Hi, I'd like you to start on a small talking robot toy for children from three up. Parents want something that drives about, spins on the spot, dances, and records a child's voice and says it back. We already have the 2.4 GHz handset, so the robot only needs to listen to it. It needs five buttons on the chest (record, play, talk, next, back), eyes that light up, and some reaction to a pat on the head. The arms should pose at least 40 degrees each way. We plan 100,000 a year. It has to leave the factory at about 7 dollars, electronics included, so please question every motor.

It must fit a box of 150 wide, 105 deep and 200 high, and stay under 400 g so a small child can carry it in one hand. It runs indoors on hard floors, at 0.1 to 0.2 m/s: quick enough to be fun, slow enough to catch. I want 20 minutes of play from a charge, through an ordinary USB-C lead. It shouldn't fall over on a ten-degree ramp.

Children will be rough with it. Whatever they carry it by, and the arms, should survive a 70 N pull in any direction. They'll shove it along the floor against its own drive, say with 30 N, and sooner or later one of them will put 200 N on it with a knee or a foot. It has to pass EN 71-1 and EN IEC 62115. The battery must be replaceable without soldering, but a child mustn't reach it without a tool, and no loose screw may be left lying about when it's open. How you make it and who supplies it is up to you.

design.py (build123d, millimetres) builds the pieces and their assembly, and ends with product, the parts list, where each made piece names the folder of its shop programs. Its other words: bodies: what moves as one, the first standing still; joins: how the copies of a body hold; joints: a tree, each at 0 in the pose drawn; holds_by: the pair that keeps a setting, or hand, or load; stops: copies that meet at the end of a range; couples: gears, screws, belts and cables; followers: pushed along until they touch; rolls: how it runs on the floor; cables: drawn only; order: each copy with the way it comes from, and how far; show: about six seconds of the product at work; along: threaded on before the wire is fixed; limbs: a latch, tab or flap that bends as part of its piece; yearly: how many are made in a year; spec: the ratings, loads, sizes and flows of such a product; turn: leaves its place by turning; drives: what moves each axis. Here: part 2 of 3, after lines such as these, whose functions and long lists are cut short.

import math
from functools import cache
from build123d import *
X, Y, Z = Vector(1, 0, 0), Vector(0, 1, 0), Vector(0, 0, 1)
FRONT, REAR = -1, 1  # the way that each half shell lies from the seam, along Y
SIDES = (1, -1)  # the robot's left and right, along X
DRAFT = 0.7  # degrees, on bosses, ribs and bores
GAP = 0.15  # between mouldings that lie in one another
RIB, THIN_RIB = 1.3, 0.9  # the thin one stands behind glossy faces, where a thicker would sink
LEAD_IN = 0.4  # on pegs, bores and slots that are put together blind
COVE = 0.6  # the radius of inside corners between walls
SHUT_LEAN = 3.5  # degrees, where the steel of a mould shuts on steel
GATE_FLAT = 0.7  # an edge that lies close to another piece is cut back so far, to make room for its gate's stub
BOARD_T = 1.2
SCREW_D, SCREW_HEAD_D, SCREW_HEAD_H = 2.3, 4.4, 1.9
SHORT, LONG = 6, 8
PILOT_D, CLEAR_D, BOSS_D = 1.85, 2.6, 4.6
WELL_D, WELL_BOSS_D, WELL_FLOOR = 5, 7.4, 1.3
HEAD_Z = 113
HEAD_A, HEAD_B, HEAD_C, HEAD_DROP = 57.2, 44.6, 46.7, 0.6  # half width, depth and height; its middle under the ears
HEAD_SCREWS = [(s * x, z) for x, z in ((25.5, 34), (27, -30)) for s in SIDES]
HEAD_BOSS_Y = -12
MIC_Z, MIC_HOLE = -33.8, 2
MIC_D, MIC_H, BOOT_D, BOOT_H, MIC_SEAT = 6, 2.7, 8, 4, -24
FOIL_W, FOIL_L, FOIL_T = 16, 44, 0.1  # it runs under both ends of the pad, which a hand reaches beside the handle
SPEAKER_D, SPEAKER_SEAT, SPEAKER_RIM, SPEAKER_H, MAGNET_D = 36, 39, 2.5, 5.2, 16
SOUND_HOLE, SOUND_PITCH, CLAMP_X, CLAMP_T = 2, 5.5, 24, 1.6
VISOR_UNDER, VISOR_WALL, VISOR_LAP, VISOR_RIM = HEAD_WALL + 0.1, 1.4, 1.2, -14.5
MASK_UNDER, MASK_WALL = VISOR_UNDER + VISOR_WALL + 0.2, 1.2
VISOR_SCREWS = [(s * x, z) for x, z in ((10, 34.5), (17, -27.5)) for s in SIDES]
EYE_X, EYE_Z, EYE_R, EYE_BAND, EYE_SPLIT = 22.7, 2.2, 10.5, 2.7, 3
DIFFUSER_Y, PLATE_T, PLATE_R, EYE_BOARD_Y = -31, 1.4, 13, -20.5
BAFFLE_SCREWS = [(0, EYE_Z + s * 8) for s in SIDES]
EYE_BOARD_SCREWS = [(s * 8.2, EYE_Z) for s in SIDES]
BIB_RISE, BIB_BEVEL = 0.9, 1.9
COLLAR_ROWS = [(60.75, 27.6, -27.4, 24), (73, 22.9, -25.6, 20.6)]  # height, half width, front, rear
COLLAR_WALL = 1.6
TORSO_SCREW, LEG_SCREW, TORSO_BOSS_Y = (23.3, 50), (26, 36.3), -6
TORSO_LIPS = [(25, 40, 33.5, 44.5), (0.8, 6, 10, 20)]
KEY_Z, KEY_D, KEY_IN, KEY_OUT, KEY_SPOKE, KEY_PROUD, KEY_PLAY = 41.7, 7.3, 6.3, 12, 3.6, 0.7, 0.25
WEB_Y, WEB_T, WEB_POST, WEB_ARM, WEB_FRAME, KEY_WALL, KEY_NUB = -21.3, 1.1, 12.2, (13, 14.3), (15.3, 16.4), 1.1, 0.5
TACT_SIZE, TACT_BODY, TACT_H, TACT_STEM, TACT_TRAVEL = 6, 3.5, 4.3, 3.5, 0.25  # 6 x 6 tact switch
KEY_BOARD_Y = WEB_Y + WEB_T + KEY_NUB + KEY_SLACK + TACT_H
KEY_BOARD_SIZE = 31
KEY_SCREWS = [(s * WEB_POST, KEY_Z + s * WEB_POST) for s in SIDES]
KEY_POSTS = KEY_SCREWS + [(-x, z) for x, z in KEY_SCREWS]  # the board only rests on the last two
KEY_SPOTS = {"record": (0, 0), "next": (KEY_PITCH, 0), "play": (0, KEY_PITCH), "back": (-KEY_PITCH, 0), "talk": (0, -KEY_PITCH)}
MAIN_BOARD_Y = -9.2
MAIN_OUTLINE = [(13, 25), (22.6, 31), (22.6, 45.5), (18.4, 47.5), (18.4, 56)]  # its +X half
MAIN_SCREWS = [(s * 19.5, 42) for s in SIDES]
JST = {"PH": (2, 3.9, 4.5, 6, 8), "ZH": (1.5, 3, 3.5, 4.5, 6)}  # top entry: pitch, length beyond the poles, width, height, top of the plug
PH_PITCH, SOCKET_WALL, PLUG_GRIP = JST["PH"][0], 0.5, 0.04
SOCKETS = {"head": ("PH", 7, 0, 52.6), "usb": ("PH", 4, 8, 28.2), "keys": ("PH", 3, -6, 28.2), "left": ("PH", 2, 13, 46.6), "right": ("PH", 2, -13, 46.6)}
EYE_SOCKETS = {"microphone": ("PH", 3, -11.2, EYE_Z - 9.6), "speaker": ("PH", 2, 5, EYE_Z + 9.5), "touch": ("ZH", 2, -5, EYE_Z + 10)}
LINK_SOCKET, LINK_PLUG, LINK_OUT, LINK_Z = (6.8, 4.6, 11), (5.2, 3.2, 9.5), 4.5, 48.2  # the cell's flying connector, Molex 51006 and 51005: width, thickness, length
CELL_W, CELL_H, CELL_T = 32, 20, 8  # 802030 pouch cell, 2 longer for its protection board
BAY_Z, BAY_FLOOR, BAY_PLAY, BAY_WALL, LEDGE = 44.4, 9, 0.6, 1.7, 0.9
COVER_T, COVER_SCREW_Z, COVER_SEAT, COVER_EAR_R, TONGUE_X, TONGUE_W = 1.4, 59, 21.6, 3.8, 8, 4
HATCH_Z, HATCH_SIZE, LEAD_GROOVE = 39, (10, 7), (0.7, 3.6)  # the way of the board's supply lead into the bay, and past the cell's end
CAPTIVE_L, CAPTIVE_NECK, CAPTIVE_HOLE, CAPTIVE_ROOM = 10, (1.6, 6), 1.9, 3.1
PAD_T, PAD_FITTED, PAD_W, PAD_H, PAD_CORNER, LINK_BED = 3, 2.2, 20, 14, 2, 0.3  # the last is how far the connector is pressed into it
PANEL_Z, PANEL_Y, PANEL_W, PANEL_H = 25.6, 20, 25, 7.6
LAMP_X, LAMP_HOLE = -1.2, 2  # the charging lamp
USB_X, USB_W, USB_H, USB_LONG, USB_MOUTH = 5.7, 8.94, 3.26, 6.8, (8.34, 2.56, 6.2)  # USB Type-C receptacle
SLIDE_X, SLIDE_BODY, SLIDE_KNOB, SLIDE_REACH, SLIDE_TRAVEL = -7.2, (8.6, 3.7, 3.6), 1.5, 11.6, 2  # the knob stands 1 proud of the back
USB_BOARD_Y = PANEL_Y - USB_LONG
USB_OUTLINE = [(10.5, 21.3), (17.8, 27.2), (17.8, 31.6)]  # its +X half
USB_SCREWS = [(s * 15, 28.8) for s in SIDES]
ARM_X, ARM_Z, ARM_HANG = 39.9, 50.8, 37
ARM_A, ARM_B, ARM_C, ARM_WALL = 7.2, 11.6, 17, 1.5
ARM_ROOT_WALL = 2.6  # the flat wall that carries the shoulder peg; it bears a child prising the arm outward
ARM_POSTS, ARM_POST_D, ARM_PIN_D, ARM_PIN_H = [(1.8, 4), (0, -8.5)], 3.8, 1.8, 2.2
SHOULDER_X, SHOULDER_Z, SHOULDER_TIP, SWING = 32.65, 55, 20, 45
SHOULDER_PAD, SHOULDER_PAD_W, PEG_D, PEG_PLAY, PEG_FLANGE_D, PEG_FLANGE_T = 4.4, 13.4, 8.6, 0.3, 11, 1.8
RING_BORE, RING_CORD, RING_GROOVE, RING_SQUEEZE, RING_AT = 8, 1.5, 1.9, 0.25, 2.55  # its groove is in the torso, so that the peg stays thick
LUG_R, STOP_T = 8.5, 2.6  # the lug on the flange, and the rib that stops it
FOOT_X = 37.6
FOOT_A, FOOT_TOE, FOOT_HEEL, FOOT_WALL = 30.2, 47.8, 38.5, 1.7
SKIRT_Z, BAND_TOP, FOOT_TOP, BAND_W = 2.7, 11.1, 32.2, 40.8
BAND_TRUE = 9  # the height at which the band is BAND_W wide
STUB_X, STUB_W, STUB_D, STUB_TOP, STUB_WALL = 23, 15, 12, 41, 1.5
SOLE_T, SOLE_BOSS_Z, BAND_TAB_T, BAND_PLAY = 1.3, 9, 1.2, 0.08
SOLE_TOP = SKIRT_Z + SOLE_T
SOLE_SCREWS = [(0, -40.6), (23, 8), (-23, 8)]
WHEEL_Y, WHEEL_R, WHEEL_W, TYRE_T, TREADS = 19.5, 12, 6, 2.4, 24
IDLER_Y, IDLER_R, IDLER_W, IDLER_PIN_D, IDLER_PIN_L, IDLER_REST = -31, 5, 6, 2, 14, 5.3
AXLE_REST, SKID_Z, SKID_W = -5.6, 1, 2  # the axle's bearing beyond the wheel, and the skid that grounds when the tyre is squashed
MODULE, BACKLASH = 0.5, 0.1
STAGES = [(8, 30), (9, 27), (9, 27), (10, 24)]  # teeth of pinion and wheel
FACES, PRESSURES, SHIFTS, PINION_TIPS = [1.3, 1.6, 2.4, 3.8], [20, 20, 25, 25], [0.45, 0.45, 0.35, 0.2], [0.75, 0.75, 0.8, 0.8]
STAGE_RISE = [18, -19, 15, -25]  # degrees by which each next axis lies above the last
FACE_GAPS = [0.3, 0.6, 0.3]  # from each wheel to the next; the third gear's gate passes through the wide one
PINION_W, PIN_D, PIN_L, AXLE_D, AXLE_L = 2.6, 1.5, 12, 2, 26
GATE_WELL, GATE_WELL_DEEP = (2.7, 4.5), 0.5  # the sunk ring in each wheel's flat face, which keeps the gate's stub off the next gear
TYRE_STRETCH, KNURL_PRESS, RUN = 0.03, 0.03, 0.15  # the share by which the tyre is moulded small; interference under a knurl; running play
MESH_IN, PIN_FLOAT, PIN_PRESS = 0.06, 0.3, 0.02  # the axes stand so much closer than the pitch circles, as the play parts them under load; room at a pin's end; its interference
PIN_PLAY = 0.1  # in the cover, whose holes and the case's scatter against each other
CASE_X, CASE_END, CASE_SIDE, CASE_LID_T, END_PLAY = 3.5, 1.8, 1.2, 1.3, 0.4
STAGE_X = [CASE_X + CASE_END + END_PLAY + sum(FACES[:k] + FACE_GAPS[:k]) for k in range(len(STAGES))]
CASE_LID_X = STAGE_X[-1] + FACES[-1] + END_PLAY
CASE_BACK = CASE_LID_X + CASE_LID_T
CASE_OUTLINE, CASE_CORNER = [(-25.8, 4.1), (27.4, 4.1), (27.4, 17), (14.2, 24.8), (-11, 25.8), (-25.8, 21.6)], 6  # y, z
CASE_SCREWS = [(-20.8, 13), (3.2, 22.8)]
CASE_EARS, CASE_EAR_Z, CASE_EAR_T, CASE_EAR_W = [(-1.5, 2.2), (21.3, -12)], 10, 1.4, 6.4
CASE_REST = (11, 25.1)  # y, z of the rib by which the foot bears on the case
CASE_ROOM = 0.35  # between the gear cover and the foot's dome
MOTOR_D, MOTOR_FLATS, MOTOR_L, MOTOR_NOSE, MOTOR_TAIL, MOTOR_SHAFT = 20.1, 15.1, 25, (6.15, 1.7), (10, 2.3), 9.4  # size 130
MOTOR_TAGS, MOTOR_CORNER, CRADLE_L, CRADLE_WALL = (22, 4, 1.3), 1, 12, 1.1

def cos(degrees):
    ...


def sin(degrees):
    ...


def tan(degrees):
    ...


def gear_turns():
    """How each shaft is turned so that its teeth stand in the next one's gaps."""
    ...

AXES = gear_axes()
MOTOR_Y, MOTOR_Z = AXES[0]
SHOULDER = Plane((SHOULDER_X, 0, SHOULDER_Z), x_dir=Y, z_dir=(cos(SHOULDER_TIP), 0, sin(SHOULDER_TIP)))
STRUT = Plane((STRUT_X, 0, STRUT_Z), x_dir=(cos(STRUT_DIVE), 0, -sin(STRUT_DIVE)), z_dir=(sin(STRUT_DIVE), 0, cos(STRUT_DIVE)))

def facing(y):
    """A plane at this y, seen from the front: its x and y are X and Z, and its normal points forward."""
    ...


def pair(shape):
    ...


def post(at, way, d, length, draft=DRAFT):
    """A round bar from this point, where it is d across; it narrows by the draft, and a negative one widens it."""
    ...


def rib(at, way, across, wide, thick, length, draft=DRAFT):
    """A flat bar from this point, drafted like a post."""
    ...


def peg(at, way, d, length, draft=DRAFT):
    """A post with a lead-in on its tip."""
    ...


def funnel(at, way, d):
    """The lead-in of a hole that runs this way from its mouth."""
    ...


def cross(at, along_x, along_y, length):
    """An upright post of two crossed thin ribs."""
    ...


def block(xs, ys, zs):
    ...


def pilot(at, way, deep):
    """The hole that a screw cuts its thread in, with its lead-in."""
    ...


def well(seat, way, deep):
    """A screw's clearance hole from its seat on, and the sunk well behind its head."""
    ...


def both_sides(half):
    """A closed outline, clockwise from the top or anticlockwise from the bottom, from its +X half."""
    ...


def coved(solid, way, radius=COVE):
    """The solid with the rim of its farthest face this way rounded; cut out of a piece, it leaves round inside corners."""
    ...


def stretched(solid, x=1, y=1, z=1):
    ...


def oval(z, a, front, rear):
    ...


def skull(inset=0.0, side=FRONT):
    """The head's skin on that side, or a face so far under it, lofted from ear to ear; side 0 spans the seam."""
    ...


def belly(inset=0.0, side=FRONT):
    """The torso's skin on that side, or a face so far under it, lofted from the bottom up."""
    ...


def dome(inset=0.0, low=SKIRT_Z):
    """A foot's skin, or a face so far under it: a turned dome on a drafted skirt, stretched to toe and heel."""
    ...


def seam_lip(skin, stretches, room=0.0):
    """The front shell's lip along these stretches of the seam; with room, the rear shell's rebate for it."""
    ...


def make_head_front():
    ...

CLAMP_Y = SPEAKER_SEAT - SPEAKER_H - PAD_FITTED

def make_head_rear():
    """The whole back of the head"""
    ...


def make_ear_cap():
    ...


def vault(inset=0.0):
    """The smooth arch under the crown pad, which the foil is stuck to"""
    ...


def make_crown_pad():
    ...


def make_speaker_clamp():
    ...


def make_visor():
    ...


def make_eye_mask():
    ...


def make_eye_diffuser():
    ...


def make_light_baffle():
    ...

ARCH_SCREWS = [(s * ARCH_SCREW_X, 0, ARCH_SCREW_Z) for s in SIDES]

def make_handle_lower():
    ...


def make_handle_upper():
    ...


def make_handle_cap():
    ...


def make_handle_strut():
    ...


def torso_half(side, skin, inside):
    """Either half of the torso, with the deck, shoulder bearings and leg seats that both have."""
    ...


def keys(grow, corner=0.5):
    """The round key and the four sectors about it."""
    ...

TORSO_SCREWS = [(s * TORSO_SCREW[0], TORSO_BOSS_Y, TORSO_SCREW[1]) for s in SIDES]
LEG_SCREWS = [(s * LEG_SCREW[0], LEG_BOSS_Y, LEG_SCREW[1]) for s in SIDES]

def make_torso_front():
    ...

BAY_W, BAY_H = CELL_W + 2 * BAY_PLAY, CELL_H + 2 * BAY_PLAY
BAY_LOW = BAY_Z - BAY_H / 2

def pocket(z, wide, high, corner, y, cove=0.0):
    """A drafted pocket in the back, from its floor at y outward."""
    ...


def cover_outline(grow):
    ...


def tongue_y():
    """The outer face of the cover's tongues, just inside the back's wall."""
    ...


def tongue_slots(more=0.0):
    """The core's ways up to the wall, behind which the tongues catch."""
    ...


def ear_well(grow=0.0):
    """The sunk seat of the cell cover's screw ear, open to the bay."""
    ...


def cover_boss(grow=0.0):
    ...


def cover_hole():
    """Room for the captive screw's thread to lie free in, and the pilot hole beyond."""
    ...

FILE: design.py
def lead_groove(more=0.0):
    """The groove in the bay's end wall, for the supply lead."""
    deep, wide = LEAD_GROOVE
    return rib((BAY_W / 2 + deep - 1, BAY_FLOOR, HATCH_Z), Y, X, 2 + 2 * more, wide + 2 * more, 20, -0.5)


def make_torso_rear():
    """The whole back"""
    seats = [(x, y + WELL_FLOOR, z) for x, y, z in TORSO_SCREWS] + [(x, y + STUB_WALL + WELL_FLOOR, z) for x, y, z in LEG_SCREWS]
    usb_bosses = [(x, USB_BOARD_Y, z) for x, z in USB_SCREWS]
    inside = [post(Vector(at) - Y * WELL_FLOOR, Y, WELL_BOSS_D, 32, -1) for at in seats] + [post(at, Y, BOSS_D, 16, -1) for at in usb_bosses]
    inside += [pocket(BAY_Z, BAY_W + 2 * BAY_WALL, BAY_H + 2 * BAY_WALL, 2.8, BAY_FLOOR - RIB), pocket(PANEL_Z, PANEL_W + 2 * RIB, PANEL_H + 2 * RIB, 3 + RIB, PANEL_Y - RIB)]
    inside += [ear_well(RIB), cover_boss()]
    with BuildPart() as shell:
        add(torso_half(REAR, belly(0, REAR), inside))
        add([post(at, Y, WELL_BOSS_D, -TORSO_BOSS_Y, -1) for at in TORSO_SCREWS])
        add(cover_outline(GAP).cut(belly(COVER_T + 0.1, REAR)), mode=Mode.SUBTRACT)
        add([pocket(BAY_Z, BAY_W, BAY_H, 1, BAY_FLOOR, COVE), pocket(PANEL_Z, PANEL_W, PANEL_H, 3, PANEL_Y, COVE), ear_well(), lead_groove()], mode=Mode.SUBTRACT)
        add(tongue_slots(), mode=Mode.SUBTRACT)
        add(pair(block((TONGUE_X - TONGUE_W / 2 - 0.3, TONGUE_X + TONGUE_W / 2 + 0.3), (tongue_y(), 35), (BAY_LOW - LEDGE - GAP, BAY_LOW))), mode=Mode.SUBTRACT)
        add([hole for at in seats for hole in well(at, -Y, 35)], mode=Mode.SUBTRACT)
        add([pilot(at, Y, SHORT - 0.4) for at in usb_bosses] + cover_hole(), mode=Mode.SUBTRACT)
        with BuildSketch(facing(PANEL_Y)):
            with Locations((USB_X, PANEL_Z)):
                SlotOverall(USB_W + 0.4, USB_H + 0.4)
            with Locations((SLIDE_X, PANEL_Z)):
                Rectangle(SLIDE_KNOB + SLIDE_TRAVEL + 0.8, SLIDE_KNOB + 0.8)
            with Locations((LAMP_X, PANEL_Z)):
                Circle(LAMP_HOLE / 2)
        extrude(amount=RIB, mode=Mode.SUBTRACT)
        # The supply lead and its flying socket come through the floor of the bay
        with BuildSketch(facing(BAY_FLOOR + COVE)):
            with Locations((BAY_W / 2 - HATCH_SIZE[0] / 2, HATCH_Z)):
                RectangleRounded(*HATCH_SIZE, 2)
            with Locations((BAY_W / 2 + LEAD_GROOVE[0] - 0.1, HATCH_Z)):
                Rectangle(HATCH_SIZE[0] / 2, LEAD_GROOVE[1] - 0.1, align=(Align.MAX, Align.CENTER))
        extrude(amount=COVE + RIB, mode=Mode.SUBTRACT)
        add(seam_lip(belly, TORSO_LIPS, 0.1), mode=Mode.SUBTRACT)
    return shell.part


PAD_Y = BAY_FLOOR + CELL_T + PAD_FITTED
COVER_GATE_Z = BAY_Z - PAD_H / 2 + 1.2


def cover_rib(x):
    """It presses the foam pad onto the cell, and, higher up, beds the flying connector in the foam."""
    wide, thick, _ = LINK_SOCKET
    foot, low, high, saddle, out = BAY_Z - PAD_H / 2, LINK_Z - wide / 2 - GAP, LINK_Z + wide / 2 + GAP, PAD_Y + thick - LINK_BED, PAD_Y + 10
    nose = [(saddle - 2, high + 0.1), (saddle - 2, high + 1.3)]
    outline = [(PAD_Y, foot), (PAD_Y, low - thick * tan(48)), (saddle, low), (saddle, high), *nose, (out, high + 1.5), (out, foot - 0.2)]
    plate = Solid.extrude(Face(Wire.make_polygon([(x - 1, y, z) for y, z in outline])), X * 2)
    return (plate & rib((x, PAD_Y, BAY_Z), Y, Z, 2 * PAD_H, THIN_RIB + 0.1, 10, -0.5)).solid()


def make_cell_cover():
    seat, low, xs = Vector(0, COVER_SEAT + WELL_FLOOR, COVER_SCREW_Z), BAY_LOW - LEDGE, (TONGUE_X - TONGUE_W / 2, TONGUE_X + TONGUE_W / 2)
    ribs = [*pair(cover_rib(PAD_W / 3)), rib((0, PAD_Y, COVER_GATE_Z), Y, X, PAD_W - 2, THIN_RIB + 0.1, 10, -0.5), post((0, PAD_Y, COVER_GATE_Z), Y, 2, 10, -DRAFT)]
    with BuildPart() as inside:
        add(post((0, COVER_SEAT, COVER_SCREW_Z), Y, 2 * COVER_EAR_R - 1.4, 8, -8))
        add(pair(block(xs, (tongue_y() - RIB, tongue_y()), (low - 1.4, low))) + pair(block(xs, (tongue_y() - RIB, 35), (low, low + RIB))))
        add(belly(COVER_T / 2, REAR), mode=Mode.INTERSECT)
    with BuildPart() as cover:
        add(cover_outline(0))
        add(belly(0, REAR), mode=Mode.INTERSECT)
        add(belly(COVER_T, REAR), mode=Mode.SUBTRACT)
        add(inside.part)
        add([(part & belly(COVER_T / 2, REAR)).solid() for part in ribs])
        add([post(seat, -Y, CAPTIVE_HOLE, WELL_FLOOR, 0), post(seat, Y, WELL_D - 0.3, 8, -DRAFT)], mode=Mode.SUBTRACT)
    return cover.part


def make_foam_pad():
    """One presses the cell into its bay, another the speaker onto its seat"""
    with BuildPart() as pad:
        with BuildSketch():
            RectangleRounded(PAD_W, PAD_H, PAD_CORNER)
        extrude(amount=PAD_T)
    return pad.part


def collar_cone(grow=0.0, past=0.0):
    (z0, *low), (z1, *high) = COLLAR_ROWS
    rows = [(z0 + f * (z1 - z0), *(u + f * (v - u) + grow * math.copysign(1, u) for u, v in zip(low, high))) for f in (-past / (z1 - z0), 1)]
    return Solid.make_loft([oval(*row) for row in rows], ruled=True)


COLLAR_GATE = (COLLAR_ROWS[0][1] - GATE_FLAT, sum(COLLAR_ROWS[0][2:]) / 2, COLLAR_ROWS[0][0])


def make_collar():
    """It stands on the deck, caught by the neckline, and is cupped to the head."""
    with BuildPart() as collar:
        add(collar_cone())
        add(collar_cone(-COLLAR_WALL, 1), mode=Mode.SUBTRACT)
        add(skull(-0.1, 0).translate(Z * HEAD_Z), mode=Mode.SUBTRACT)
        # A notch clears the seat of the cell cover's screw
        add(ear_well(RIB + GAP), mode=Mode.SUBTRACT)
        # Under the neckline, a flat keeps the gate's stub off the torso
        split(bisect_by=Plane(COLLAR_GATE, z_dir=(cos(1), 0, sin(1))), keep=Keep.BOTTOM)
    return collar.part


WEB_PAD_R = WEB_FRAME[1] - WEB_POST


def make_key_web():
    back, root = WEB_Y + WEB_T, 0.1
    with BuildPart() as hollows:
        extrude(facing(back) * keys(root - KEY_WALL, COVE + 0.2), amount=14, dir=-Y, taper=0.5)
        add(belly(KEY_WALL + 0.3 - BIB_RISE - KEY_PROUD), mode=Mode.INTERSECT)
        add([rib((x, back + 1, KEY_Z + z), -Y, X if x else Z, KEY_D, RIB - 0.2, 16, -0.5) for x, z in KEY_SPOTS.values()], mode=Mode.SUBTRACT)
    with BuildPart() as web:
        extrude(facing(back) * keys(root), amount=14, dir=-Y, taper=0.5)
        add(belly(-BIB_RISE - KEY_PROUD), mode=Mode.INTERSECT)
        # Each key hangs on a long springy arm from one of the frame's screwed corners
        with BuildSketch(facing(back)):
            with Locations((0, KEY_Z)):
                RectangleRounded(2 * WEB_FRAME[1], 2 * WEB_FRAME[1], WEB_PAD_R)
                Rectangle(2 * WEB_FRAME[0], 2 * WEB_FRAME[0], mode=Mode.SUBTRACT)
                with GridLocations(2 * WEB_POST, 2 * WEB_POST, 2, 2):
                    Circle(WEB_PAD_R)
                arm = [(-5, KEY_OUT - 1.6), (-3.6, KEY_OUT - 1.2), (-3.6, WEB_ARM[0]), (WEB_POST - 3, WEB_ARM[0]), (WEB_POST - 3, WEB_ARM[1]), (-5, WEB_ARM[1])]
                with PolarLocations(0, 2):
                    Polygon(*arm, align=None)
                    Polygon(*[(z, x) for x, z in arm[::-1]], align=None)
                Rectangle(WEB_FRAME[0], RIB, rotation=45, align=(Align.MIN, Align.CENTER))
        extrude(amount=WEB_T)
        add([post((x, back, z), Y, BOSS_D + 2.6, KEY_BOARD_Y - back) for x, z in KEY_POSTS])
        add([post((x, WEB_Y, z), Y, BOSS_D + 0.4, KEY_BOARD_Y - WEB_Y) for x, z in KEY_POSTS], mode=Mode.SUBTRACT)
        add(hollows.part, mode=Mode.SUBTRACT)
        fillet([edge for edge in web.edges(Select.LAST) if edge.center().Y < WEB_Y], KEY_WALL / 2)
        add([rib((x, back, KEY_Z + z), Y, X if x else Z, TACT_STEM - 0.3, RIB - 0.3, KEY_NUB) for x, z in KEY_SPOTS.values()])
    return web.part


# ---------------------------------------------------------------- arms

ARM = Plane((ARM_X, 0, ARM_Z), x_dir=(cos(ARM_HANG), 0, sin(ARM_HANG)), z_dir=(-sin(ARM_HANG), 0, cos(ARM_HANG)))


def arm_half(side):
    """Half an arm, with half of its shoulder peg and stop lug."""
    def egg(inset, flat):
        ball = Solid.make_sphere(1, Plane(origin=(0, 0, 0), x_dir=Z, z_dir=X)).rotate(Axis.X, side * 90)
        form = ARM.location * stretched(ball, ARM_A - inset, ARM_B + 0.3 - inset, ARM_C - inset).translate(Y * -side * 0.3)
        return form.cut(SHOULDER.location * rib((-side * 20, 0, flat - 10 - 20 * tan(1)), X * side, Y, 60, 20, 40, -1))

    flange = -SHOULDER_PAD - GAP
    with BuildPart() as stem:
        with BuildSketch(Plane.XZ):
            Polygon((0, 1), (0, flange - PEG_FLANGE_T - 0.1), (PEG_FLANGE_D / 2, flange - PEG_FLANGE_T), (PEG_FLANGE_D / 2, flange - LEAD_IN), (PEG_FLANGE_D / 2 - LEAD_IN, flange),
                    (PEG_D / 2, flange), (PEG_D / 2, 1), align=None)
            # A shallow round seat keeps the ring in its place until the torso closes
            with Locations((RING_BORE / 2 + RING_GROOVE / 2, -RING_AT)):
                Circle(RING_GROOVE / 2, mode=Mode.SUBTRACT)
        revolve(axis=Axis.Z)
        with BuildSketch(Plane.XY.offset(flange - PEG_FLANGE_T)):
            Circle(LUG_R)
            Polygon((0, 0), *((s * 2 * LUG_R * cos(SWING), -2 * LUG_R * sin(SWING)) for s in SIDES[::-1]), align=None, mode=Mode.INTERSECT)
        extrude(amount=PEG_FLANGE_T - GAP)
    with BuildPart() as room:
        add(egg(ARM_WALL, ARM_ROOT_WALL))
        add([ARM.location * post((x, -side, z), Y * side, ARM_POST_D, 14, -DRAFT) for x, z in ARM_POSTS], mode=Mode.SUBTRACT)
    with BuildPart() as half:
        add(egg(0, 0))
        add(SHOULDER.location * stem.part)
        split(bisect_by=Plane.XZ, keep=Keep.TOP if side == FRONT else Keep.BOTTOM)
        add(room.part, mode=Mode.SUBTRACT)
    return half.part


def make_arm_pin_half():
    with BuildPart() as half:
        add(arm_half(FRONT))
        add([ARM.location * peg((x, 0, z), Y, ARM_PIN_D, ARM_PIN_H) for x, z in ARM_POSTS])
    return half.part


def make_arm_socket_half():
    with BuildPart() as half:
        add(arm_half(REAR))
        add([ARM.location * post((x, 0, z), Y, ARM_PIN_D + 0.15, 7, DRAFT).fuse(funnel((x, 0, z), Y, ARM_PIN_D)) for x, z in ARM_POSTS], mode=Mode.SUBTRACT)
    return half.part


# ---------------------------------------------------------------- feet

def band_notch(more=0.0):
    """The toe band's place in the skirt; its ends stand square to the wall, and lean for the foot's mould to shut on"""
    end = Vector(BAND_W / 2, -FOOT_TOE * math.sqrt(1 - (BAND_W / 2 / FOOT_A) ** 2))
    out = Vector(end.X / FOOT_A ** 2, end.Y / FOOT_TOE ** 2).normalized()

    def plan(grow, z):
        inner, outer = (end + out * along + Z.cross(out) * grow for along in (-5, 5))
        return Wire.make_polygon([(x, y, z) for x, y in both_sides([(inner.X, inner.Y), (outer.X, outer.Y), (outer.X, -FOOT_TOE - 5)])])

    return Solid.make_loft([plan(more + (BAND_TRUE - z) * tan(SHUT_LEAN), z + more) for z in (BAND_TOP, 0)], ruled=True)


def stub(inset, top):
    """The left foot's leg stub"""
    return rib((STUB_X - FOOT_X, 0, top), -Z, X, STUB_W - 2 * inset, STUB_D - 2 * inset, top - BAND_TOP, -0.5)


def stub_holes():
    at = Vector(LEG_SCREW[0] - FOOT_X, 0, LEG_SCREW[1])
    return [post(at, -Y, BOSS_D + 0.45, STUB_D, 0), post(at, Y, CLEAR_D, STUB_D / 2 + 1, 0), post(at - Y * (STUB_D / 2 - LEAD_IN), -Y, BOSS_D + 0.45, 2 * LEAD_IN, -40)]


@cache
def foot_shell():
    """The left foot, but for the axle's bearing."""
    bosses = [(x, y, SOLE_BOSS_Z) for x, y in SOLE_SCREWS]
    with BuildPart() as inside:
        # Bosses for the sole, and two posts that bear on the idler's pin
        add([post(at, Z, BOSS_D, 20, -DRAFT) for at in bosses])
        add([cross((s * IDLER_REST, IDLER_Y, IDLER_R + IDLER_PIN_D / 2 + 0.05), 3.4, 5, 25) for s in SIDES])
        # A child's weight goes from the dome onto the gear case, and through the sole's skid to the floor
        add(rib((0, *CASE_REST), Z, X, 2 * CASE_LID_X - 3, THIN_RIB + 0.1, 8, -0.5))
        add(dome(FOOT_WALL / 2), mode=Mode.INTERSECT)
    with BuildPart() as foot:
        add(dome())
        add(stub(0, STUB_TOP))
        add(dome(FOOT_WALL, SKIRT_Z - 1), mode=Mode.SUBTRACT)
        add([stub(STUB_WALL, STUB_TOP), band_notch()], mode=Mode.SUBTRACT)
        add(inside.part)
        add(stub_holes() + [pilot(at, Z, 11.5) for at in bosses], mode=Mode.SUBTRACT)
    return foot.part


def axle_rest():
    """A post from the dome is the axle's bearing beyond the wheel; like the drive, it lies the same way in both feet"""
    return cross((AXLE_REST, WHEEL_Y, WHEEL_R + LEAD_IN), 4, 5, 20).cut(post((0, WHEEL_Y, WHEEL_R), -X, AXLE_D + 2 * GAP, 10, 0)) & dome(FOOT_WALL / 2)


def make_foot_left():
    with BuildPart() as foot:
        add(foot_shell())
        add(axle_rest())
    return foot.part


def make_foot_right():
    with BuildPart() as foot:
        add(foot_shell())
        mirror(about=Plane.YZ, mode=Mode.REPLACE)
        add(axle_rest())
    return foot.part


def make_toe_band():
    x, y = SOLE_SCREWS[0]
    with BuildPart() as tab:
        # A shelf with an eye for the sole's front screw
        with BuildSketch(Plane.XY.offset(SOLE_BOSS_Z - BAND_TAB_T)):
            with Locations((x, y + 3.2)):
                Rectangle(BAND_W - 10, 15, align=(Align.CENTER, Align.MAX))
            with Locations((x, y)):
                Circle(CLEAR_D / 2, mode=Mode.SUBTRACT)
        extrude(amount=BAND_TAB_T)
        add(dome(FOOT_WALL / 2), mode=Mode.INTERSECT)
    with BuildPart() as band:
        add(band_notch(-BAND_PLAY))
        add(dome(), mode=Mode.INTERSECT)
        add(dome(FOOT_WALL, SKIRT_Z - 1), mode=Mode.SUBTRACT)
        add(tab.part)
    return band.part


SOLE_TOPS = [SOLE_BOSS_Z - BAND_TAB_T, SOLE_BOSS_Z, SOLE_BOSS_Z]


def make_sole():
    a, heel = FOOT_A - FOOT_WALL - 0.1, FOOT_HEEL - FOOT_WALL - 0.1
    with BuildPart() as sole:
        with BuildSketch(Plane.XY.offset(SKIRT_Z)):
            for long, turn in ((FOOT_HEEL, 0), (FOOT_TOE, 180)):
                with BuildLine():
                    arc = EllipticalCenterArc((0, 0), a, long - FOOT_WALL - 0.1, start_angle=turn, arc_size=180)
                    Line(arc @ 0, arc @ 1)
                make_face()
            with Locations((0, WHEEL_Y)):
                RectangleRounded(WHEEL_W + 1, 2 * math.sqrt(WHEEL_R ** 2 - (WHEEL_R - SOLE_TOP) ** 2) + 2, 1, mode=Mode.SUBTRACT)
            # A flat at the heel keeps the gate's stub off the foot's skirt
            with Locations((0, heel)):
                Rectangle(FOOT_A, 2 * GATE_FLAT, mode=Mode.SUBTRACT)
        extrude(amount=SOLE_T)
        add([post((x, y, top), -Z, WELL_BOSS_D - 0.2, top - SOLE_TOP, -DRAFT) for (x, y), top in zip(SOLE_SCREWS, SOLE_TOPS)])
        add([hole for (x, y), top in zip(SOLE_SCREWS, SOLE_TOPS) for hole in well((x, y, top - WELL_FLOOR), Z, 6)], mode=Mode.SUBTRACT)
        add([post((x, y, CASE_EAR_Z), -Z, BOSS_D, CASE_EAR_Z - SOLE_TOP, -DRAFT) for x, y in CASE_EARS])
        add([pilot((x, y, CASE_EAR_Z), -Z, CASE_EAR_Z - SOLE_TOP - 0.2) for x, y in CASE_EARS], mode=Mode.SUBTRACT)
        # The skid lies under the gear case's wall and follows the tyre, so that it doesn't catch on a step
        with BuildSketch(Plane.XZ.offset(-WHEEL_Y), mode=Mode.PRIVATE) as skid:
            with Locations((CASE_X + LEAD_IN + SKID_W / 2, SKID_Z)):
                Trapezoid(SKID_W + 0.4, SOLE_TOP - SKID_Z, 86, align=(Align.CENTER, Align.MAX), rotation=180)
        axle = Axis((0, WHEEL_Y, WHEEL_R), X)
        add(Solid.revolve(skid.sketch.face(), 90, axle).rotate(axle, -45) & block((0, CASE_BACK), (0, FOOT_HEEL), (0, SKIRT_Z)))
        # A rib behind the motor keeps it in its cradle
        add(rib((CASE_X - MOTOR_L - GAP - RIB / 2, MOTOR_Y, SOLE_TOP), Z, Y, 12, RIB, MOTOR_Z - MOTOR_TAIL[0] / 2 - SOLE_TOP - 0.1))
        # The idler's cradle
        add(rib((0, IDLER_Y, SOLE_TOP), Z, X, IDLER_PIN_L + 2.8, IDLER_PIN_D + 2.6, IDLER_R + IDLER_PIN_D / 2 - SOLE_TOP - 0.2))
        add(block((-IDLER_PIN_L / 2 - PIN_FLOAT, IDLER_PIN_L / 2 + PIN_FLOAT), (IDLER_Y - IDLER_PIN_D / 2 - 0.05, IDLER_Y + IDLER_PIN_D / 2 + 0.05), (IDLER_R - IDLER_PIN_D / 2, 2 * IDLER_R)), mode=Mode.SUBTRACT)
        add(block((-IDLER_W / 2 - 0.2, IDLER_W / 2 + 0.2), (IDLER_Y - IDLER_R - 0.4, IDLER_Y + IDLER_R + 0.4), (0, 2 * IDLER_R)), mode=Mode.SUBTRACT)
    return sole.part


# ---------------------------------------------------------------- drive, greased, the same in both feet

def teeth(stage, is_pinion):
    """The involute outline of a stage's pinion or wheel, with a tooth on +X; pinions are shifted out and have shortened tips."""
    count, pressure = STAGES[stage][not is_pinion], PRESSURES[stage]
    shift, pitch = SHIFTS[stage] * (1 if is_pinion else -1), MODULE * count / 2
    base, root, tip = pitch * cos(pressure), pitch - MODULE * (1.25 - shift), pitch + MODULE * (shift + (PINION_TIPS[stage] if is_pinion else 1))
    involute = lambda r: math.degrees(math.tan(math.acos(base / r)) - math.acos(base / r))
    half = lambda r: math.degrees((MODULE * (math.pi / 2 + 2 * shift * tan(pressure)) - BACKLASH / 2) / (2 * pitch)) + involute(pitch) - involute(max(r, base))
    start = max(base, root + 0.1)
    foot = start / root if pressure > 20 else 1  # the strong teeth keep their thickness down to the root
    with BuildSketch() as gear:
        with BuildLine():
            for k in range(count):
                at = lambda r, s, k=k: (r * cos(360 * k / count + s * half(r)), r * sin(360 * k / count + s * half(r)))
                for s in SIDES:
                    Line(at(root, s * foot), at(start, s))
                    ThreePointArc(at(start, s), at(0.6 * start + 0.4 * tip, s), at(tip, s))
                Line(at(tip, -1), at(tip, 1))
                Line(at(root, foot), at(root, -foot, k + 1))
        make_face()
    return gear.sketch


def gear_bore(d, length):
    return [post((0, 0, 0), Z, d, length, 0), post((0, 0, 0), Z, d + 0.4, 0.2, 45)]


def gate_well():
    inner, outer = GATE_WELL
    return post((0, 0, 0), Z, 2 * outer, GATE_WELL_DEEP, 10).cut(post((0, 0, 0), Z, 2 * inner, GATE_WELL_DEEP, -10))


GEAR_LENGTHS = [wheel + gap + pinion + 0.1 for wheel, gap, pinion in zip(FACES, FACE_GAPS, FACES[1:])] + FACES[-1:]


def make_pinion():
    with BuildPart() as pinion:
        extrude(teeth(0, True), amount=PINION_W, dir=Z)
        add(gear_bore(AXLE_D - KNURL_PRESS, PINION_W), mode=Mode.SUBTRACT)
    return pinion.part


def compound_gear(k):
    """The wheel of stage k with the pinion of the next."""
    with BuildPart() as gear:
        extrude(teeth(k, False), amount=FACES[k], dir=Z)
        extrude(Pos(0, 0, FACES[k]) * teeth(k + 1, True), amount=GEAR_LENGTHS[k] - FACES[k], dir=Z)
        add([*gear_bore(PIN_D + RUN, GEAR_LENGTHS[k]), gate_well()], mode=Mode.SUBTRACT)
    return gear.part


def make_first_gear():
    return compound_gear(0)


def make_second_gear():
    return compound_gear(1)


def make_third_gear():
    return compound_gear(2)


def make_axle_gear():
    with BuildPart() as gear:
        extrude(teeth(-1, False), amount=FACES[-1], dir=Z)
        add([*gear_bore(AXLE_D - KNURL_PRESS, FACES[-1]), gate_well()], mode=Mode.SUBTRACT)
    return gear.part


def case_outline(x, inset=0.0):
    with BuildSketch(Plane.YZ.offset(x)) as outline:
        Polygon(*CASE_OUTLINE, align=None)
        fillet(outline.vertices(), CASE_CORNER)
        if inset:
            offset(amount=-inset)
    return outline.sketch


def motor_section(plane, grow=0.0):
    with BuildSketch(plane) as can:
        Circle(MOTOR_D / 2 + grow)
        Rectangle(2 * MOTOR_D, MOTOR_FLATS + 2 * grow, mode=Mode.INTERSECT)
        fillet([corner for corner in can.vertices() if abs(corner.Y) > 1], MOTOR_CORNER + grow)
    return can.sketch


def case_ear(k, wall):
    """A forked ear from the wall at this x out over one of the sole's bosses."""
    x, y = CASE_EARS[k]
    way, z = X * math.copysign(1, x - wall), CASE_EAR_Z + CASE_EAR_T / 2
    tip = Vector(x, y, z) + way * 2.6
    fork = [post((x, y, CASE_EAR_Z - 1), Z, CLEAR_D, 4, 0), rib((x, y, z), way, Y, CLEAR_D, 4, 3, -DRAFT)]
    return rib(tip, -way, Y, CASE_EAR_W, CASE_EAR_T - 0.05, abs(tip.X - wall), -0.5).cut(*fork)


PIN_XS = [CASE_X + 0.7, CASE_X - 1, CASE_X + 2.7]  # the floors of the blind holes into which the pins are pressed, so that they stand upright for gears and cover
CASE_SPIGOT = 0.5
BOSS_XS = [x - GAP for x in STAGE_X]  # where the case's bosses end, and then the cover's
LID_BOSS_XS = [x + length + GAP for x, length in zip(STAGE_X, GEAR_LENGTHS)]


def make_gear_case():
    floor = CASE_X + CASE_END
    mouth = Plane((CASE_X, MOTOR_Y, MOTOR_Z), x_dir=Y, z_dir=-X)
    with BuildPart() as case:
        extrude(case_outline(CASE_LID_X, -3), amount=CASE_LID_X - CASE_X, dir=-X)
        extrude(motor_section(mouth, 0.2 + CRADLE_WALL), amount=CRADLE_L, dir=-X, taper=DRAFT)
        fillet(case.faces().filter_by(Plane.YZ).sort_by(Axis.X)[1].inner_wires()[0].edges(), COVE)
        extrude(case_outline(CASE_LID_X), amount=CASE_LID_X - CASE_X + CRADLE_L, dir=-X, taper=DRAFT, mode=Mode.INTERSECT)
        room = extrude(case_outline(CASE_LID_X, CASE_SIDE), amount=CASE_LID_X - floor, dir=-X, taper=DRAFT, mode=Mode.PRIVATE)
        cradle = extrude(motor_section(mouth.offset(CRADLE_L), 0.2), amount=CRADLE_L, dir=X, taper=DRAFT, mode=Mode.PRIVATE)
        add([coved(room.solid(), -X), coved(cradle.solid(), X)], mode=Mode.SUBTRACT)
        extrude(motor_section(mouth.offset(CRADLE_L), 0.2 + LEAD_IN), amount=2 * LEAD_IN, dir=X, taper=30, mode=Mode.SUBTRACT)
        add(case_ear(0, CASE_X))
        add([post((CASE_LID_X, y, z), -X, BOSS_D - 0.3, CASE_LID_X - floor, -DRAFT) for y, z in CASE_SCREWS])
        add([peg((CASE_LID_X, y, z), X, BOSS_D - 1, CASE_SPIGOT, 0) for y, z in CASE_SCREWS])
        add([pilot((CASE_LID_X + CASE_SPIGOT, y, z), -X, 10) for y, z in CASE_SCREWS], mode=Mode.SUBTRACT)
        # Each gear runs against a boss, or, where the wheel before it passes too near, against a post beside its pin
        for k, (y, z) in enumerate(AXES[1:]):
            beside = (0, 0) if k % 2 == 0 else (2.6 * cos(STAGE_RISE[k]), 2.6 * sin(STAGE_RISE[k]))
            add(post((BOSS_XS[k], y + beside[0], z + beside[1]), -X, 2.2 if k % 2 else 3.3, BOSS_XS[k] - floor, -DRAFT))
        # A cap outside deepens the second pin's hole
        add(post((CASE_X, *AXES[2]), -X, 4.2, 2, 3))
        mouths = [BOSS_XS[0], floor, BOSS_XS[2]]
        add([post((x, y, z), X, PIN_D - PIN_PRESS, PIN_L, 0).fuse(funnel((mouth, y, z), -X, PIN_D - LEAD_IN)) for x, mouth, (y, z) in zip(PIN_XS, mouths, AXES[1:])], mode=Mode.SUBTRACT)
        add([post((CASE_X, *AXES[-1]), X, AXLE_D + RUN, CASE_END, 0), funnel((floor, *AXES[-1]), -X, AXLE_D - GAP)], mode=Mode.SUBTRACT)
        add([post((CASE_X, *AXES[0]), X, MOTOR_NOSE[0] + 0.1, CASE_END, 0), funnel((CASE_X, *AXES[0]), X, MOTOR_NOSE[0] + 0.1)], mode=Mode.SUBTRACT)
    return case.part

def make_gear_cover():
    with BuildPart() as cover:
        extrude(case_outline(CASE_LID_X), amount=CASE_LID_T, dir=X, taper=8)
        # Its upper corners are bevelled to clear the foot's dome
        add(dome(FOOT_WALL + CASE_ROOM), mode=Mode.INTERSECT)
        add(case_ear(1, CASE_BACK - 0.1))
        add([post((x, y, z), X, 3.6, CASE_LID_X - x, -DRAFT) for x, (y, z) in zip(LID_BOSS_XS, AXES[1:])])
        # Caps outside lengthen the last pin's hole and the axle's bearing
        add([post((CASE_BACK, *AXES[3]), X, 3.8, PIN_XS[2] + PIN_L + PIN_FLOAT + THIN_RIB - CASE_BACK, 3), post((CASE_BACK, *AXES[4]), X, 4.4, 0.7, 3)])
        add([post((mouth, y, z), X, PIN_D + PIN_PLAY, x + PIN_L + PIN_FLOAT - mouth, 0) for x, mouth, (y, z) in zip(PIN_XS, LID_BOSS_XS, AXES[1:])], mode=Mode.SUBTRACT)
        add(post((LID_BOSS_XS[-1], *AXES[-1]), X, AXLE_D + RUN, 6, 0), mode=Mode.SUBTRACT)
        add([funnel((x, y, z), X, d) for x, (y, z), d in zip(LID_BOSS_XS, AXES[1:], [PIN_D + PIN_PLAY] * 3 + [AXLE_D])], mode=Mode.SUBTRACT)
        for y, z in CASE_SCREWS:
            add([post((CASE_LID_X, y, z), X, CLEAR_D, CASE_LID_T, 0), post((CASE_LID_X, y, z), X, BOSS_D - 0.85, CASE_SPIGOT, 0)], mode=Mode.SUBTRACT)
    return cover.part


AXLE_X = AXLE_REST - 2
AXLE_KNURLS = [(x - AXLE_X, x + length - AXLE_X) for x, length in ((0.5 - WHEEL_W / 2, WHEEL_W - 0.5), (STAGE_X[-1], FACES[-1]))]  # from the wheel's end


def make_axle():
    """Its two knurls are rolled on, and drawn plain"""
    with BuildPart() as axle:
        Cylinder(AXLE_D / 2, AXLE_L, align=(Align.CENTER, Align.CENTER, Align.MIN))
        chamfer(axle.edges().filter_by(GeomType.CIRCLE), 0.2)
    return axle.part


RIM_R, BEAD = WHEEL_R - TYRE_T, 0.5


def rim_line(r):
    """The rim from face to face, with the bead that keeps the tyre from walking off."""
    return [(r, -WHEEL_W / 2), (r, -0.4 - BEAD), (r + BEAD, -0.4), (r + BEAD, 0.4), (r, 0.4 + BEAD), (r, WHEEL_W / 2)]


def rim_keys(grow=0.0):
    """Ribs on the rim that drive the tyre."""
    key = rib((RIM_R, 0, 0), -Z, X, 1.4 + 2 * grow, 1.6 + 2 * grow, WHEEL_W / 2, 1)
    return [key.rotate(Axis.Z, 45 + 90 * k) for k in range(4)]


def make_wheel():
    half, hub, lean = WHEEL_W / 2, 2.4, WHEEL_W * tan(DRAFT)
    with BuildPart() as wheel:
        with BuildSketch(Plane.XZ):
            Polygon((0, -half), (hub - lean, -half), (hub, half - 1.4), (RIM_R - RIB - lean, half - 1.4), (RIM_R - RIB, -half), *rim_line(RIM_R),
                    (hub, half), (hub - 0.3, CASE_X - GAP), (0, CASE_X - GAP), align=None)
        revolve(axis=Axis.Z)
        add(rim_keys())
        add(post((0, 0, -half), Z, AXLE_D - KNURL_PRESS, 2 * WHEEL_W, 0), mode=Mode.SUBTRACT)
        add(post((0, 0, CASE_X - GAP), -Z, AXLE_D + 0.4, 0.3, 45), mode=Mode.SUBTRACT)
    return wheel.part


def make_tyre():
    half, bore = WHEEL_W / 2, RIM_R * (1 - TYRE_STRETCH)
    with BuildPart() as tyre:
        with BuildSketch(Plane.XZ):
            Polygon((WHEEL_R - 0.6, -half), (WHEEL_R - 0.05, 0.8 - half), (WHEEL_R, 0), (WHEEL_R - 0.05, half - 0.8), (WHEEL_R - 0.6, half), *rim_line(bore)[::-1], align=None)
        revolve(axis=Axis.Z)
        with BuildSketch():
            with PolarLocations(WHEEL_R + 0.3, TREADS, start_angle=180 / TREADS):
                Circle(0.7)
        extrude(amount=half, both=True, mode=Mode.SUBTRACT)
        add(rim_keys(0.03), mode=Mode.SUBTRACT)
    return tyre.part


def make_idler():
    half, hub = IDLER_W / 2, 2.1
    quarter = [(hub, 0.7), (hub - 0.05, half), ((IDLER_PIN_D + 0.2) / 2, half)]
    rim = [(IDLER_R, 0), (IDLER_R - 0.1, half - 0.9), (IDLER_R - 0.5, half - 0.3), (IDLER_R - 1.4, half - 0.3), (IDLER_R - 1.5, 0.7)]
    with BuildPart() as idler:
        with BuildSketch(Plane.XZ):
            Polygon(*rim, *quarter, *[(r, -z) for r, z in (rim[1:] + quarter)[::-1]], align=None)
        revolve(axis=Axis.Z)
    return idler.part


# ---------------------------------------------------------------- boards, bare; their x and y are X and Z of the robot

def board(outline, holes):
    with BuildPart() as bare:
        with BuildSketch():
            Polygon(*outline, align=None)
            with Locations(*holes):
                Circle(CLEAR_D / 2, mode=Mode.SUBTRACT)
        extrude(amount=BOARD_T)
    return bare.part


def cut_corners(half_x, half_z, corner, z):
    return both_sides([(half_x - corner, z - half_z), (half_x, z - half_z + corner), (half_x, z + half_z - corner), (half_x - corner, z + half_z)])


KEY_OUTLINE = cut_corners(KEY_BOARD_SIZE / 2, KEY_BOARD_SIZE / 2, 1.5, KEY_Z)
EYE_OUTLINE = cut_corners(EYE_X + PLATE_R, PLATE_R, 6, EYE_Z)
# Where the leads are soldered
KEY_PADS = {"KEYS": (-7.8, KEY_Z - 13.8), "GND": (-5.6, KEY_Z - 13.8)}
USB_PADS = {net: ((k - 1.5) * 2.4, 30.2) for k, net in enumerate(["ON", "GND", "VBUS", "STAT"])}
CELL_PADS = {"VBAT": (10, 37.8), "GND": (12.4, 37.8)}
HEAD_PADS = {net: ((k - 3) * PH_PITCH, EYE_Z - 6.5) for k, net in enumerate(["MIC", "GND", "TOUCH", "EYES", "VSW", "SP+", "SP-"])}
AERIAL_PAD = (-19.5, 34)


def make_main_board():
    return board(both_sides(MAIN_OUTLINE), MAIN_SCREWS)


def make_key_board():
    return board(KEY_OUTLINE, KEY_SCREWS)


def make_eye_board():
    return board(EYE_OUTLINE, EYE_BOARD_SCREWS)


def make_usb_board():
    return board(both_sides(USB_OUTLINE), USB_SCREWS)


# ---------------------------------------------------------------- bought parts

STANDING = (Align.CENTER, Align.CENTER, Align.MIN)


def make_screw(length, point=(0.25, 1.84)):
    with BuildPart() as screw:
        with BuildSketch(Plane.XZ):
            Polygon((0, -length), (point[0], -length), (SCREW_D / 2, point[1] - length), (SCREW_D / 2, 0), (SCREW_HEAD_D / 2, 0), (SCREW_HEAD_D / 2, 1.1), (1.45, SCREW_HEAD_H), (0, SCREW_HEAD_H), align=None)
        revolve(axis=Axis.Z)
        with BuildSketch(Plane.XY.offset(SCREW_HEAD_H)):
            Rectangle(2.2, 0.5)
            Rectangle(0.5, 2.2)
        extrude(amount=-1, mode=Mode.SUBTRACT)
    return screw.part


def make_cover_screw():
    d, length = CAPTIVE_NECK
    with BuildPart() as screw:
        add(make_screw(CAPTIVE_L, (0.8, 0.6)))
        add(post((0, 0, 0), -Z, SCREW_D + 1, length, 0).cut(post((0, 0, 0), -Z, d, length, 0)), mode=Mode.SUBTRACT)
    return screw.part


def make_pin(d, length):
    with BuildPart() as pin:
        Cylinder(d / 2, length, align=STANDING)
        chamfer(pin.edges().filter_by(GeomType.CIRCLE), d / 10)
    return pin.part


def make_friction_ring():
    with BuildPart() as ring:
        Torus((RING_BORE + RING_CORD) / 2, RING_CORD / 2)
    return ring.part


def make_motor():
    back, apart, high = MOTOR_TAGS
    with BuildPart() as motor:
        extrude(motor_section(Plane.XY), amount=MOTOR_L, dir=-Z)
        chamfer(motor.faces().sort_by(Axis.Z)[0].edges(), 0.8)
        fillet(motor.faces().sort_by(Axis.Z)[-1].edges(), COVE)
        add([post((0, 0, 0), Z, *MOTOR_NOSE, 0), post((0, 0, -MOTOR_L), -Z, *MOTOR_TAIL, 0)])
        add([block((s * apart - 0.8, s * apart + 0.8), (0, MOTOR_FLATS / 2 + high), (-back - 0.2, -back + 0.2)) for s in SIDES])
        add(post((0, 0, -MOTOR_L - 1), Z, AXLE_D + 0.06, 2 * MOTOR_L, 0), mode=Mode.SUBTRACT)
    return motor.part


def make_motor_shaft():
    """Its knurl is drawn plain"""
    with BuildPart() as shaft:
        add(post((0, 0, -MOTOR_L - 0.9), Z, AXLE_D, MOTOR_L + 0.9 + MOTOR_SHAFT, 0))
    return shaft.part


def make_speaker():
    with BuildPart() as speaker:
        with BuildSketch(Plane.XZ):
            r = SPEAKER_D / 2
            Polygon((0, 1.5), (MAGNET_D / 2, 1.8), (r - 1.5, 0.4), (r - 1.5, 0), (r, 0), (r, SPEAKER_RIM), (MAGNET_D / 2, SPEAKER_RIM + 0.7), (MAGNET_D / 2, SPEAKER_H), (0, SPEAKER_H), align=None)
        revolve(axis=Axis.Z)
    return speaker.part


def make_microphone():
    with BuildPart() as capsule:
        Cylinder(MIC_D / 2, MIC_H, align=STANDING)
    return capsule.part


def make_mic_boot():
    with BuildPart() as boot:
        Cylinder(BOOT_D / 2 + 0.1, BOOT_H, align=STANDING)
        Cylinder(MIC_HOLE, BOOT_H, align=STANDING, mode=Mode.SUBTRACT)
        add(post((0, 0, BOOT_H), -Z, MIC_D - 0.3, MIC_H, 0), mode=Mode.SUBTRACT)
    return boot.part


def make_touch_foil():
    with BuildPart() as foil:
        add(vault().cut(vault(FOIL_T)))
        Box(FOIL_W, FOIL_L, HEAD_A, align=STANDING, mode=Mode.INTERSECT)
    return foil.part


def make_cell():
    with BuildPart() as cell:
        Box(CELL_W, CELL_H, CELL_T, align=STANDING)
        fillet(cell.edges().filter_by(Axis.X), 1.5)
    return cell.part


def make_tact_switch():
    with BuildPart() as body:
        Box(TACT_SIZE, TACT_SIZE, TACT_BODY, align=STANDING)
        add(post((0, 0, TACT_BODY), -Z, TACT_STEM + 0.1, 2 + TACT_TRAVEL, 0), mode=Mode.SUBTRACT)
    return body.part


def make_tact_stem():
    with BuildPart() as stem:
        add(post((0, 0, TACT_BODY - 2), Z, TACT_STEM, TACT_H - TACT_BODY + 2, 0))
    return stem.part


def make_power_switch():
    with BuildPart() as body:
        Box(*SLIDE_BODY, align=STANDING)
        with Locations((0, 0, 1)):
            Box(SLIDE_KNOB + SLIDE_TRAVEL, SLIDE_KNOB + 0.1, SLIDE_BODY[2], align=STANDING, mode=Mode.SUBTRACT)
    return body.part


def make_power_knob():
    with BuildPart() as knob:
        with Locations((SLIDE_TRAVEL / 2, 0, 1.05)):
            Box(SLIDE_KNOB, SLIDE_KNOB, SLIDE_REACH - 1.05, align=STANDING)
    return knob.part


def make_usb_socket():
    wide, high, deep = USB_MOUTH
    with BuildPart() as socket:
        with BuildSketch():
            SlotOverall(USB_W, USB_H)
        extrude(amount=USB_LONG)
        with BuildSketch(Plane.XY.offset(USB_LONG)):
            SlotOverall(wide, high)
        extrude(amount=-deep, mode=Mode.SUBTRACT)
        Box(6.7, 0.7, USB_LONG - 1.7, align=STANDING)
    return socket.part


def plug_section(series, poles, tight=0.0):
    pitch, ends, wide, *_ = JST[series]
    with BuildSketch() as plug:
        Rectangle((poles - 1) * pitch + ends - 2 * SOCKET_WALL + tight, wide - 2 * SOCKET_WALL + tight)
        with Locations((0, wide / 2 - SOCKET_WALL)):
            Rectangle(1.2, 2 * SOCKET_WALL)
    return plug.sketch


def make_socket(series, poles):
    pitch, ends, wide, high, _ = JST[series]
    with BuildPart() as socket:
        Box((poles - 1) * pitch + ends, wide, high, align=STANDING)
        extrude(Pos(0, 0, 1.2) * plug_section(series, poles), amount=high, dir=Z, mode=Mode.SUBTRACT)
    return socket.part


def make_plug(series, poles):
    pitch, ends, wide, _, top = JST[series]
    with BuildPart() as plug:
        extrude(Pos(0, 0, 1.2) * plug_section(series, poles, PLUG_GRIP), amount=top - 1.2, dir=Z)
        with Locations((0, 0, top - 1)):
            Box((poles - 1) * pitch + ends, wide - 2 * SOCKET_WALL, 1, align=STANDING)
    return plug.part


LINK_L = LINK_SOCKET[2] + LINK_OUT


def link_section(tight=0.0):
    """Two cut corners key the cell's plug."""
    with BuildSketch() as plug:
        Rectangle(LINK_PLUG[0] + tight, LINK_PLUG[1] + tight)
        chamfer(plug.vertices().group_by(Axis.Y)[-1], 0.8)
    return plug.sketch


def make_cell_socket():
    with BuildPart() as socket:
        Box(*LINK_SOCKET, align=STANDING)
        extrude(Pos(0, 0, LINK_L - LINK_PLUG[2]) * link_section(), amount=LINK_PLUG[2], dir=Z, mode=Mode.SUBTRACT)
    return socket.part


def make_cell_plug():
    with BuildPart() as plug:
        extrude(Pos(0, 0, LINK_L - LINK_PLUG[2]) * link_section(PLUG_GRIP), amount=LINK_PLUG[2], dir=Z)
        with Locations((0, 0, LINK_L - 2)):
            Box(*LINK_SOCKET[:2], 2, align=STANDING)
    return plug.part


# ---------------------------------------------------------------- where everything goes

def place(at, way, across=None):
    """Puts a piece's origin at this point, with its z along way and its x along across."""
    return Plane(Vector(at), x_dir=across, z_dir=way).location


def lifted(x, y, z):
    """A point of the head, in the robot."""
    return Vector(x, y, z + HEAD_Z)


def in_feet(points):
    return [Vector(s * FOOT_X + x, y, z) for s in SIDES for x, y, z in points]


def on_shaft(k, x):
    """The places of a part on shaft k of both drives, with its first face at this x."""
    return [place(at, X, Y) * Rot(0, 0, gear_turns()[k]) for at in in_feet([(x, *AXES[k])])]


HEAD, BODY = Pos(0, 0, HEAD_Z), Pos(0, 0, 0)
BOTH_WAYS = [Rot(0, 0, 0), Rot(0, 0, 180)]
FEET = [Pos(s * FOOT_X, 0, 0) for s in SIDES]
MAIN_BACK, EYE_BACK, KEY_BACK = MAIN_BOARD_Y + BOARD_T, EYE_BOARD_Y + BOARD_T, KEY_BOARD_Y + BOARD_T
SOCKET_PLACES = {**{name: place((x, MAIN_BACK, z), Y, X) for name, (*_, x, z) in SOCKETS.items()}, **{name: place(lifted(x, EYE_BACK, z), Y, X) for name, (*_, x, z) in EYE_SOCKETS.items()}}
KINDS = {name: (series, poles) for name, (series, poles, *_) in {**SOCKETS, **EYE_SOCKETS}.items()}
TWO_POLE, THREE_POLE = ([name for name, kind in KINDS.items() if kind == ("PH", poles)] for poles in (2, 3))
LINK_Y = PAD_Y + LINK_SOCKET[1] / 2 - LINK_BED
LINK_PLACE = place((-LINK_L / 2, LINK_Y, LINK_Z), X, Z)
KEY_PLACES = [place((x, KEY_BOARD_Y, KEY_Z + z), -Y, X) for x, z in KEY_SPOTS.values()]
SLIDE_PLACE = place((SLIDE_X, USB_BOARD_Y, PANEL_Z), Y, X)

# Each set of screws: length, the way they are driven, and their seats
SCREWS = {
    "head": (LONG, -Y, [lifted(x, HEAD_BOSS_Y + WELL_FLOOR, z) for x, z in HEAD_SCREWS]),
    "visor": (LONG, -Y, [lifted(x, VISOR_RIM + MASK_WALL, z) for x, z in VISOR_SCREWS]),
    "baffle": (LONG, -Y, [lifted(x, DIFFUSER_Y + 2 * PLATE_T, z) for x, z in BAFFLE_SCREWS]),
    "torso": (LONG, -Y, [Vector(at) + Y * WELL_FLOOR for at in TORSO_SCREWS] + [Vector(at) + Y * (STUB_WALL + WELL_FLOOR) for at in LEG_SCREWS]),
    "case": (LONG, -X, in_feet([(CASE_BACK, y, z) for y, z in CASE_SCREWS])),
    "sole": (LONG, Z, in_feet([(x, y, top - WELL_FLOOR) for (x, y), top in zip(SOLE_SCREWS, SOLE_TOPS)])),
    "eye board": (SHORT, -Y, [lifted(x, EYE_BACK, z) for x, z in EYE_BOARD_SCREWS]),
    "speaker": (LONG, Y, [lifted(s * CLAMP_X, CLAMP_Y - CLAMP_T, 0) for s in SIDES]),
    "handle": (SHORT, Z, [lifted(*at) for at in ARCH_SCREWS]),
    "key board": (SHORT, -Y, [Vector(x, KEY_BACK, z) for x, z in KEY_SCREWS]),
    "main board": (SHORT, -Y, [Vector(x, MAIN_BACK, z) for x, z in MAIN_SCREWS]),
    "usb board": (SHORT, Y, [Vector(x, USB_BOARD_Y - BOARD_T, z) for x, z in USB_SCREWS]),
    "drive": (SHORT, -Z, in_feet([(x, y, CASE_EAR_Z + CASE_EAR_T) for x, y in CASE_EARS])),
}


def screw_places(length):
    return [(name, place(seat, -way)) for name, (long, way, seats) in SCREWS.items() if long == length for seat in seats]


def copies(places, piece):
    return [where * piece for where in places]


if __name__ == "__main__":
    assembly = Compound(children=[
        BODY * make_torso_front(),  # Torso front-1
        BODY * make_torso_rear(),  # Torso rear-1
        BODY * make_collar(),  # Collar-1
        BODY * make_key_web(),  # Key web-1
        BODY * make_cell_cover(),  # Cell cover-1
        place((0, COVER_SEAT + WELL_FLOOR, COVER_SCREW_Z), Y) * make_cover_screw(),  # Cover screw-1
        *copies([place((0, PAD_Y, BAY_Z), -Y, X), place(lifted(0, CLAMP_Y, 0), Y, X)], make_foam_pad()),  # Foam pad
        place((0, BAY_FLOOR, BAY_Z), Y, X) * make_cell(),  # Cell-1
        facing(KEY_BACK).location * make_key_board(),  # Key board-1
        *copies(KEY_PLACES, make_tact_switch()),  # Tact switch
        *copies(KEY_PLACES, make_tact_stem()),  # Tact stem
        facing(MAIN_BACK).location * make_main_board(),  # Main board-1
        SOCKET_PLACES["head"] * make_socket(*KINDS["head"]),  # Head socket-1
        SOCKET_PLACES["head"] * make_plug(*KINDS["head"]),  # Head plug-1
        SOCKET_PLACES["usb"] * make_socket(*KINDS["usb"]),  # Charge socket-1
        SOCKET_PLACES["usb"] * make_plug(*KINDS["usb"]),  # Charge plug-1
        SOCKET_PLACES["touch"] * make_socket(*KINDS["touch"]),  # Touch socket-1
        SOCKET_PLACES["touch"] * make_plug(*KINDS["touch"]),  # Touch plug-1
        *copies([SOCKET_PLACES[name] for name in TWO_POLE], make_socket("PH", 2)),  # Socket
        *copies([SOCKET_PLACES[name] for name in TWO_POLE], make_plug("PH", 2)),  # Plug
        *copies([SOCKET_PLACES[name] for name in THREE_POLE], make_socket("PH", 3)),  # Signal socket
        *copies([SOCKET_PLACES[name] for name in THREE_POLE], make_plug("PH", 3)),  # Signal plug
        LINK_PLACE * make_cell_socket(),  # Cell socket-1
        LINK_PLACE * make_cell_plug(),  # Cell plug-1
        place((0, USB_BOARD_Y - BOARD_T, 0), Y, -X) * make_usb_board(),  # USB board-1
        place((USB_X, USB_BOARD_Y, PANEL_Z), Y, X) * make_usb_socket(),  # USB socket-1
        SLIDE_PLACE * make_power_switch(),  # Power switch-1
        SLIDE_PLACE * make_power_knob(),  # Power knob-1
        HEAD * make_head_front(),  # Head front-1
        HEAD * make_head_rear(),  # Head rear-1
        HEAD * make_visor(),  # Visor-1
        HEAD * make_eye_mask(),  # Eye mask-1
        HEAD * make_eye_diffuser(),  # Eye diffuser-1
        HEAD * make_light_baffle(),  # Light baffle-1
        HEAD * facing(EYE_BACK).location * make_eye_board(),  # Eye board-1
        *copies([HEAD * turn for turn in BOTH_WAYS], make_ear_cap()),  # Ear cap
        HEAD * make_crown_pad(),  # Crown pad-1
        HEAD * make_touch_foil(),  # Touch foil-1
        place(lifted(0, SPEAKER_SEAT, 0), -Y, X) * make_speaker(),  # Speaker-1
        HEAD * make_speaker_clamp(),  # Speaker clamp-1
        place(lifted(0, MIC_SEAT, MIC_Z), Y, X) * make_mic_boot(),  # Microphone boot-1
        place(lifted(0, MIC_SEAT + BOOT_H - MIC_H, MIC_Z), Y, X) * make_microphone(),  # Microphone-1
        HEAD * make_handle_lower(),  # Handle lower-1
        HEAD * make_handle_upper(),  # Handle upper-1
        HEAD * make_handle_cap(),  # Handle cap-1
        *copies([HEAD * turn * STRUT.location for turn in BOTH_WAYS], make_handle_strut()),  # Handle strut
        *copies(BOTH_WAYS, make_arm_pin_half()),  # Arm pin half
        *copies(BOTH_WAYS, make_arm_socket_half()),  # Arm socket half
        *copies([turn * SHOULDER.offset(-RING_AT).location for turn in BOTH_WAYS], make_friction_ring()),  # Friction ring
        FEET[0] * make_foot_left(),  # Foot left-1
        FEET[1] * make_foot_right(),  # Foot right-1
        *copies(FEET, make_toe_band()),  # Toe band
        *copies(FEET, make_sole()),  # Sole
        *copies(FEET, make_gear_case()),  # Gear case
        *copies(FEET, make_gear_cover()),  # Gear cover
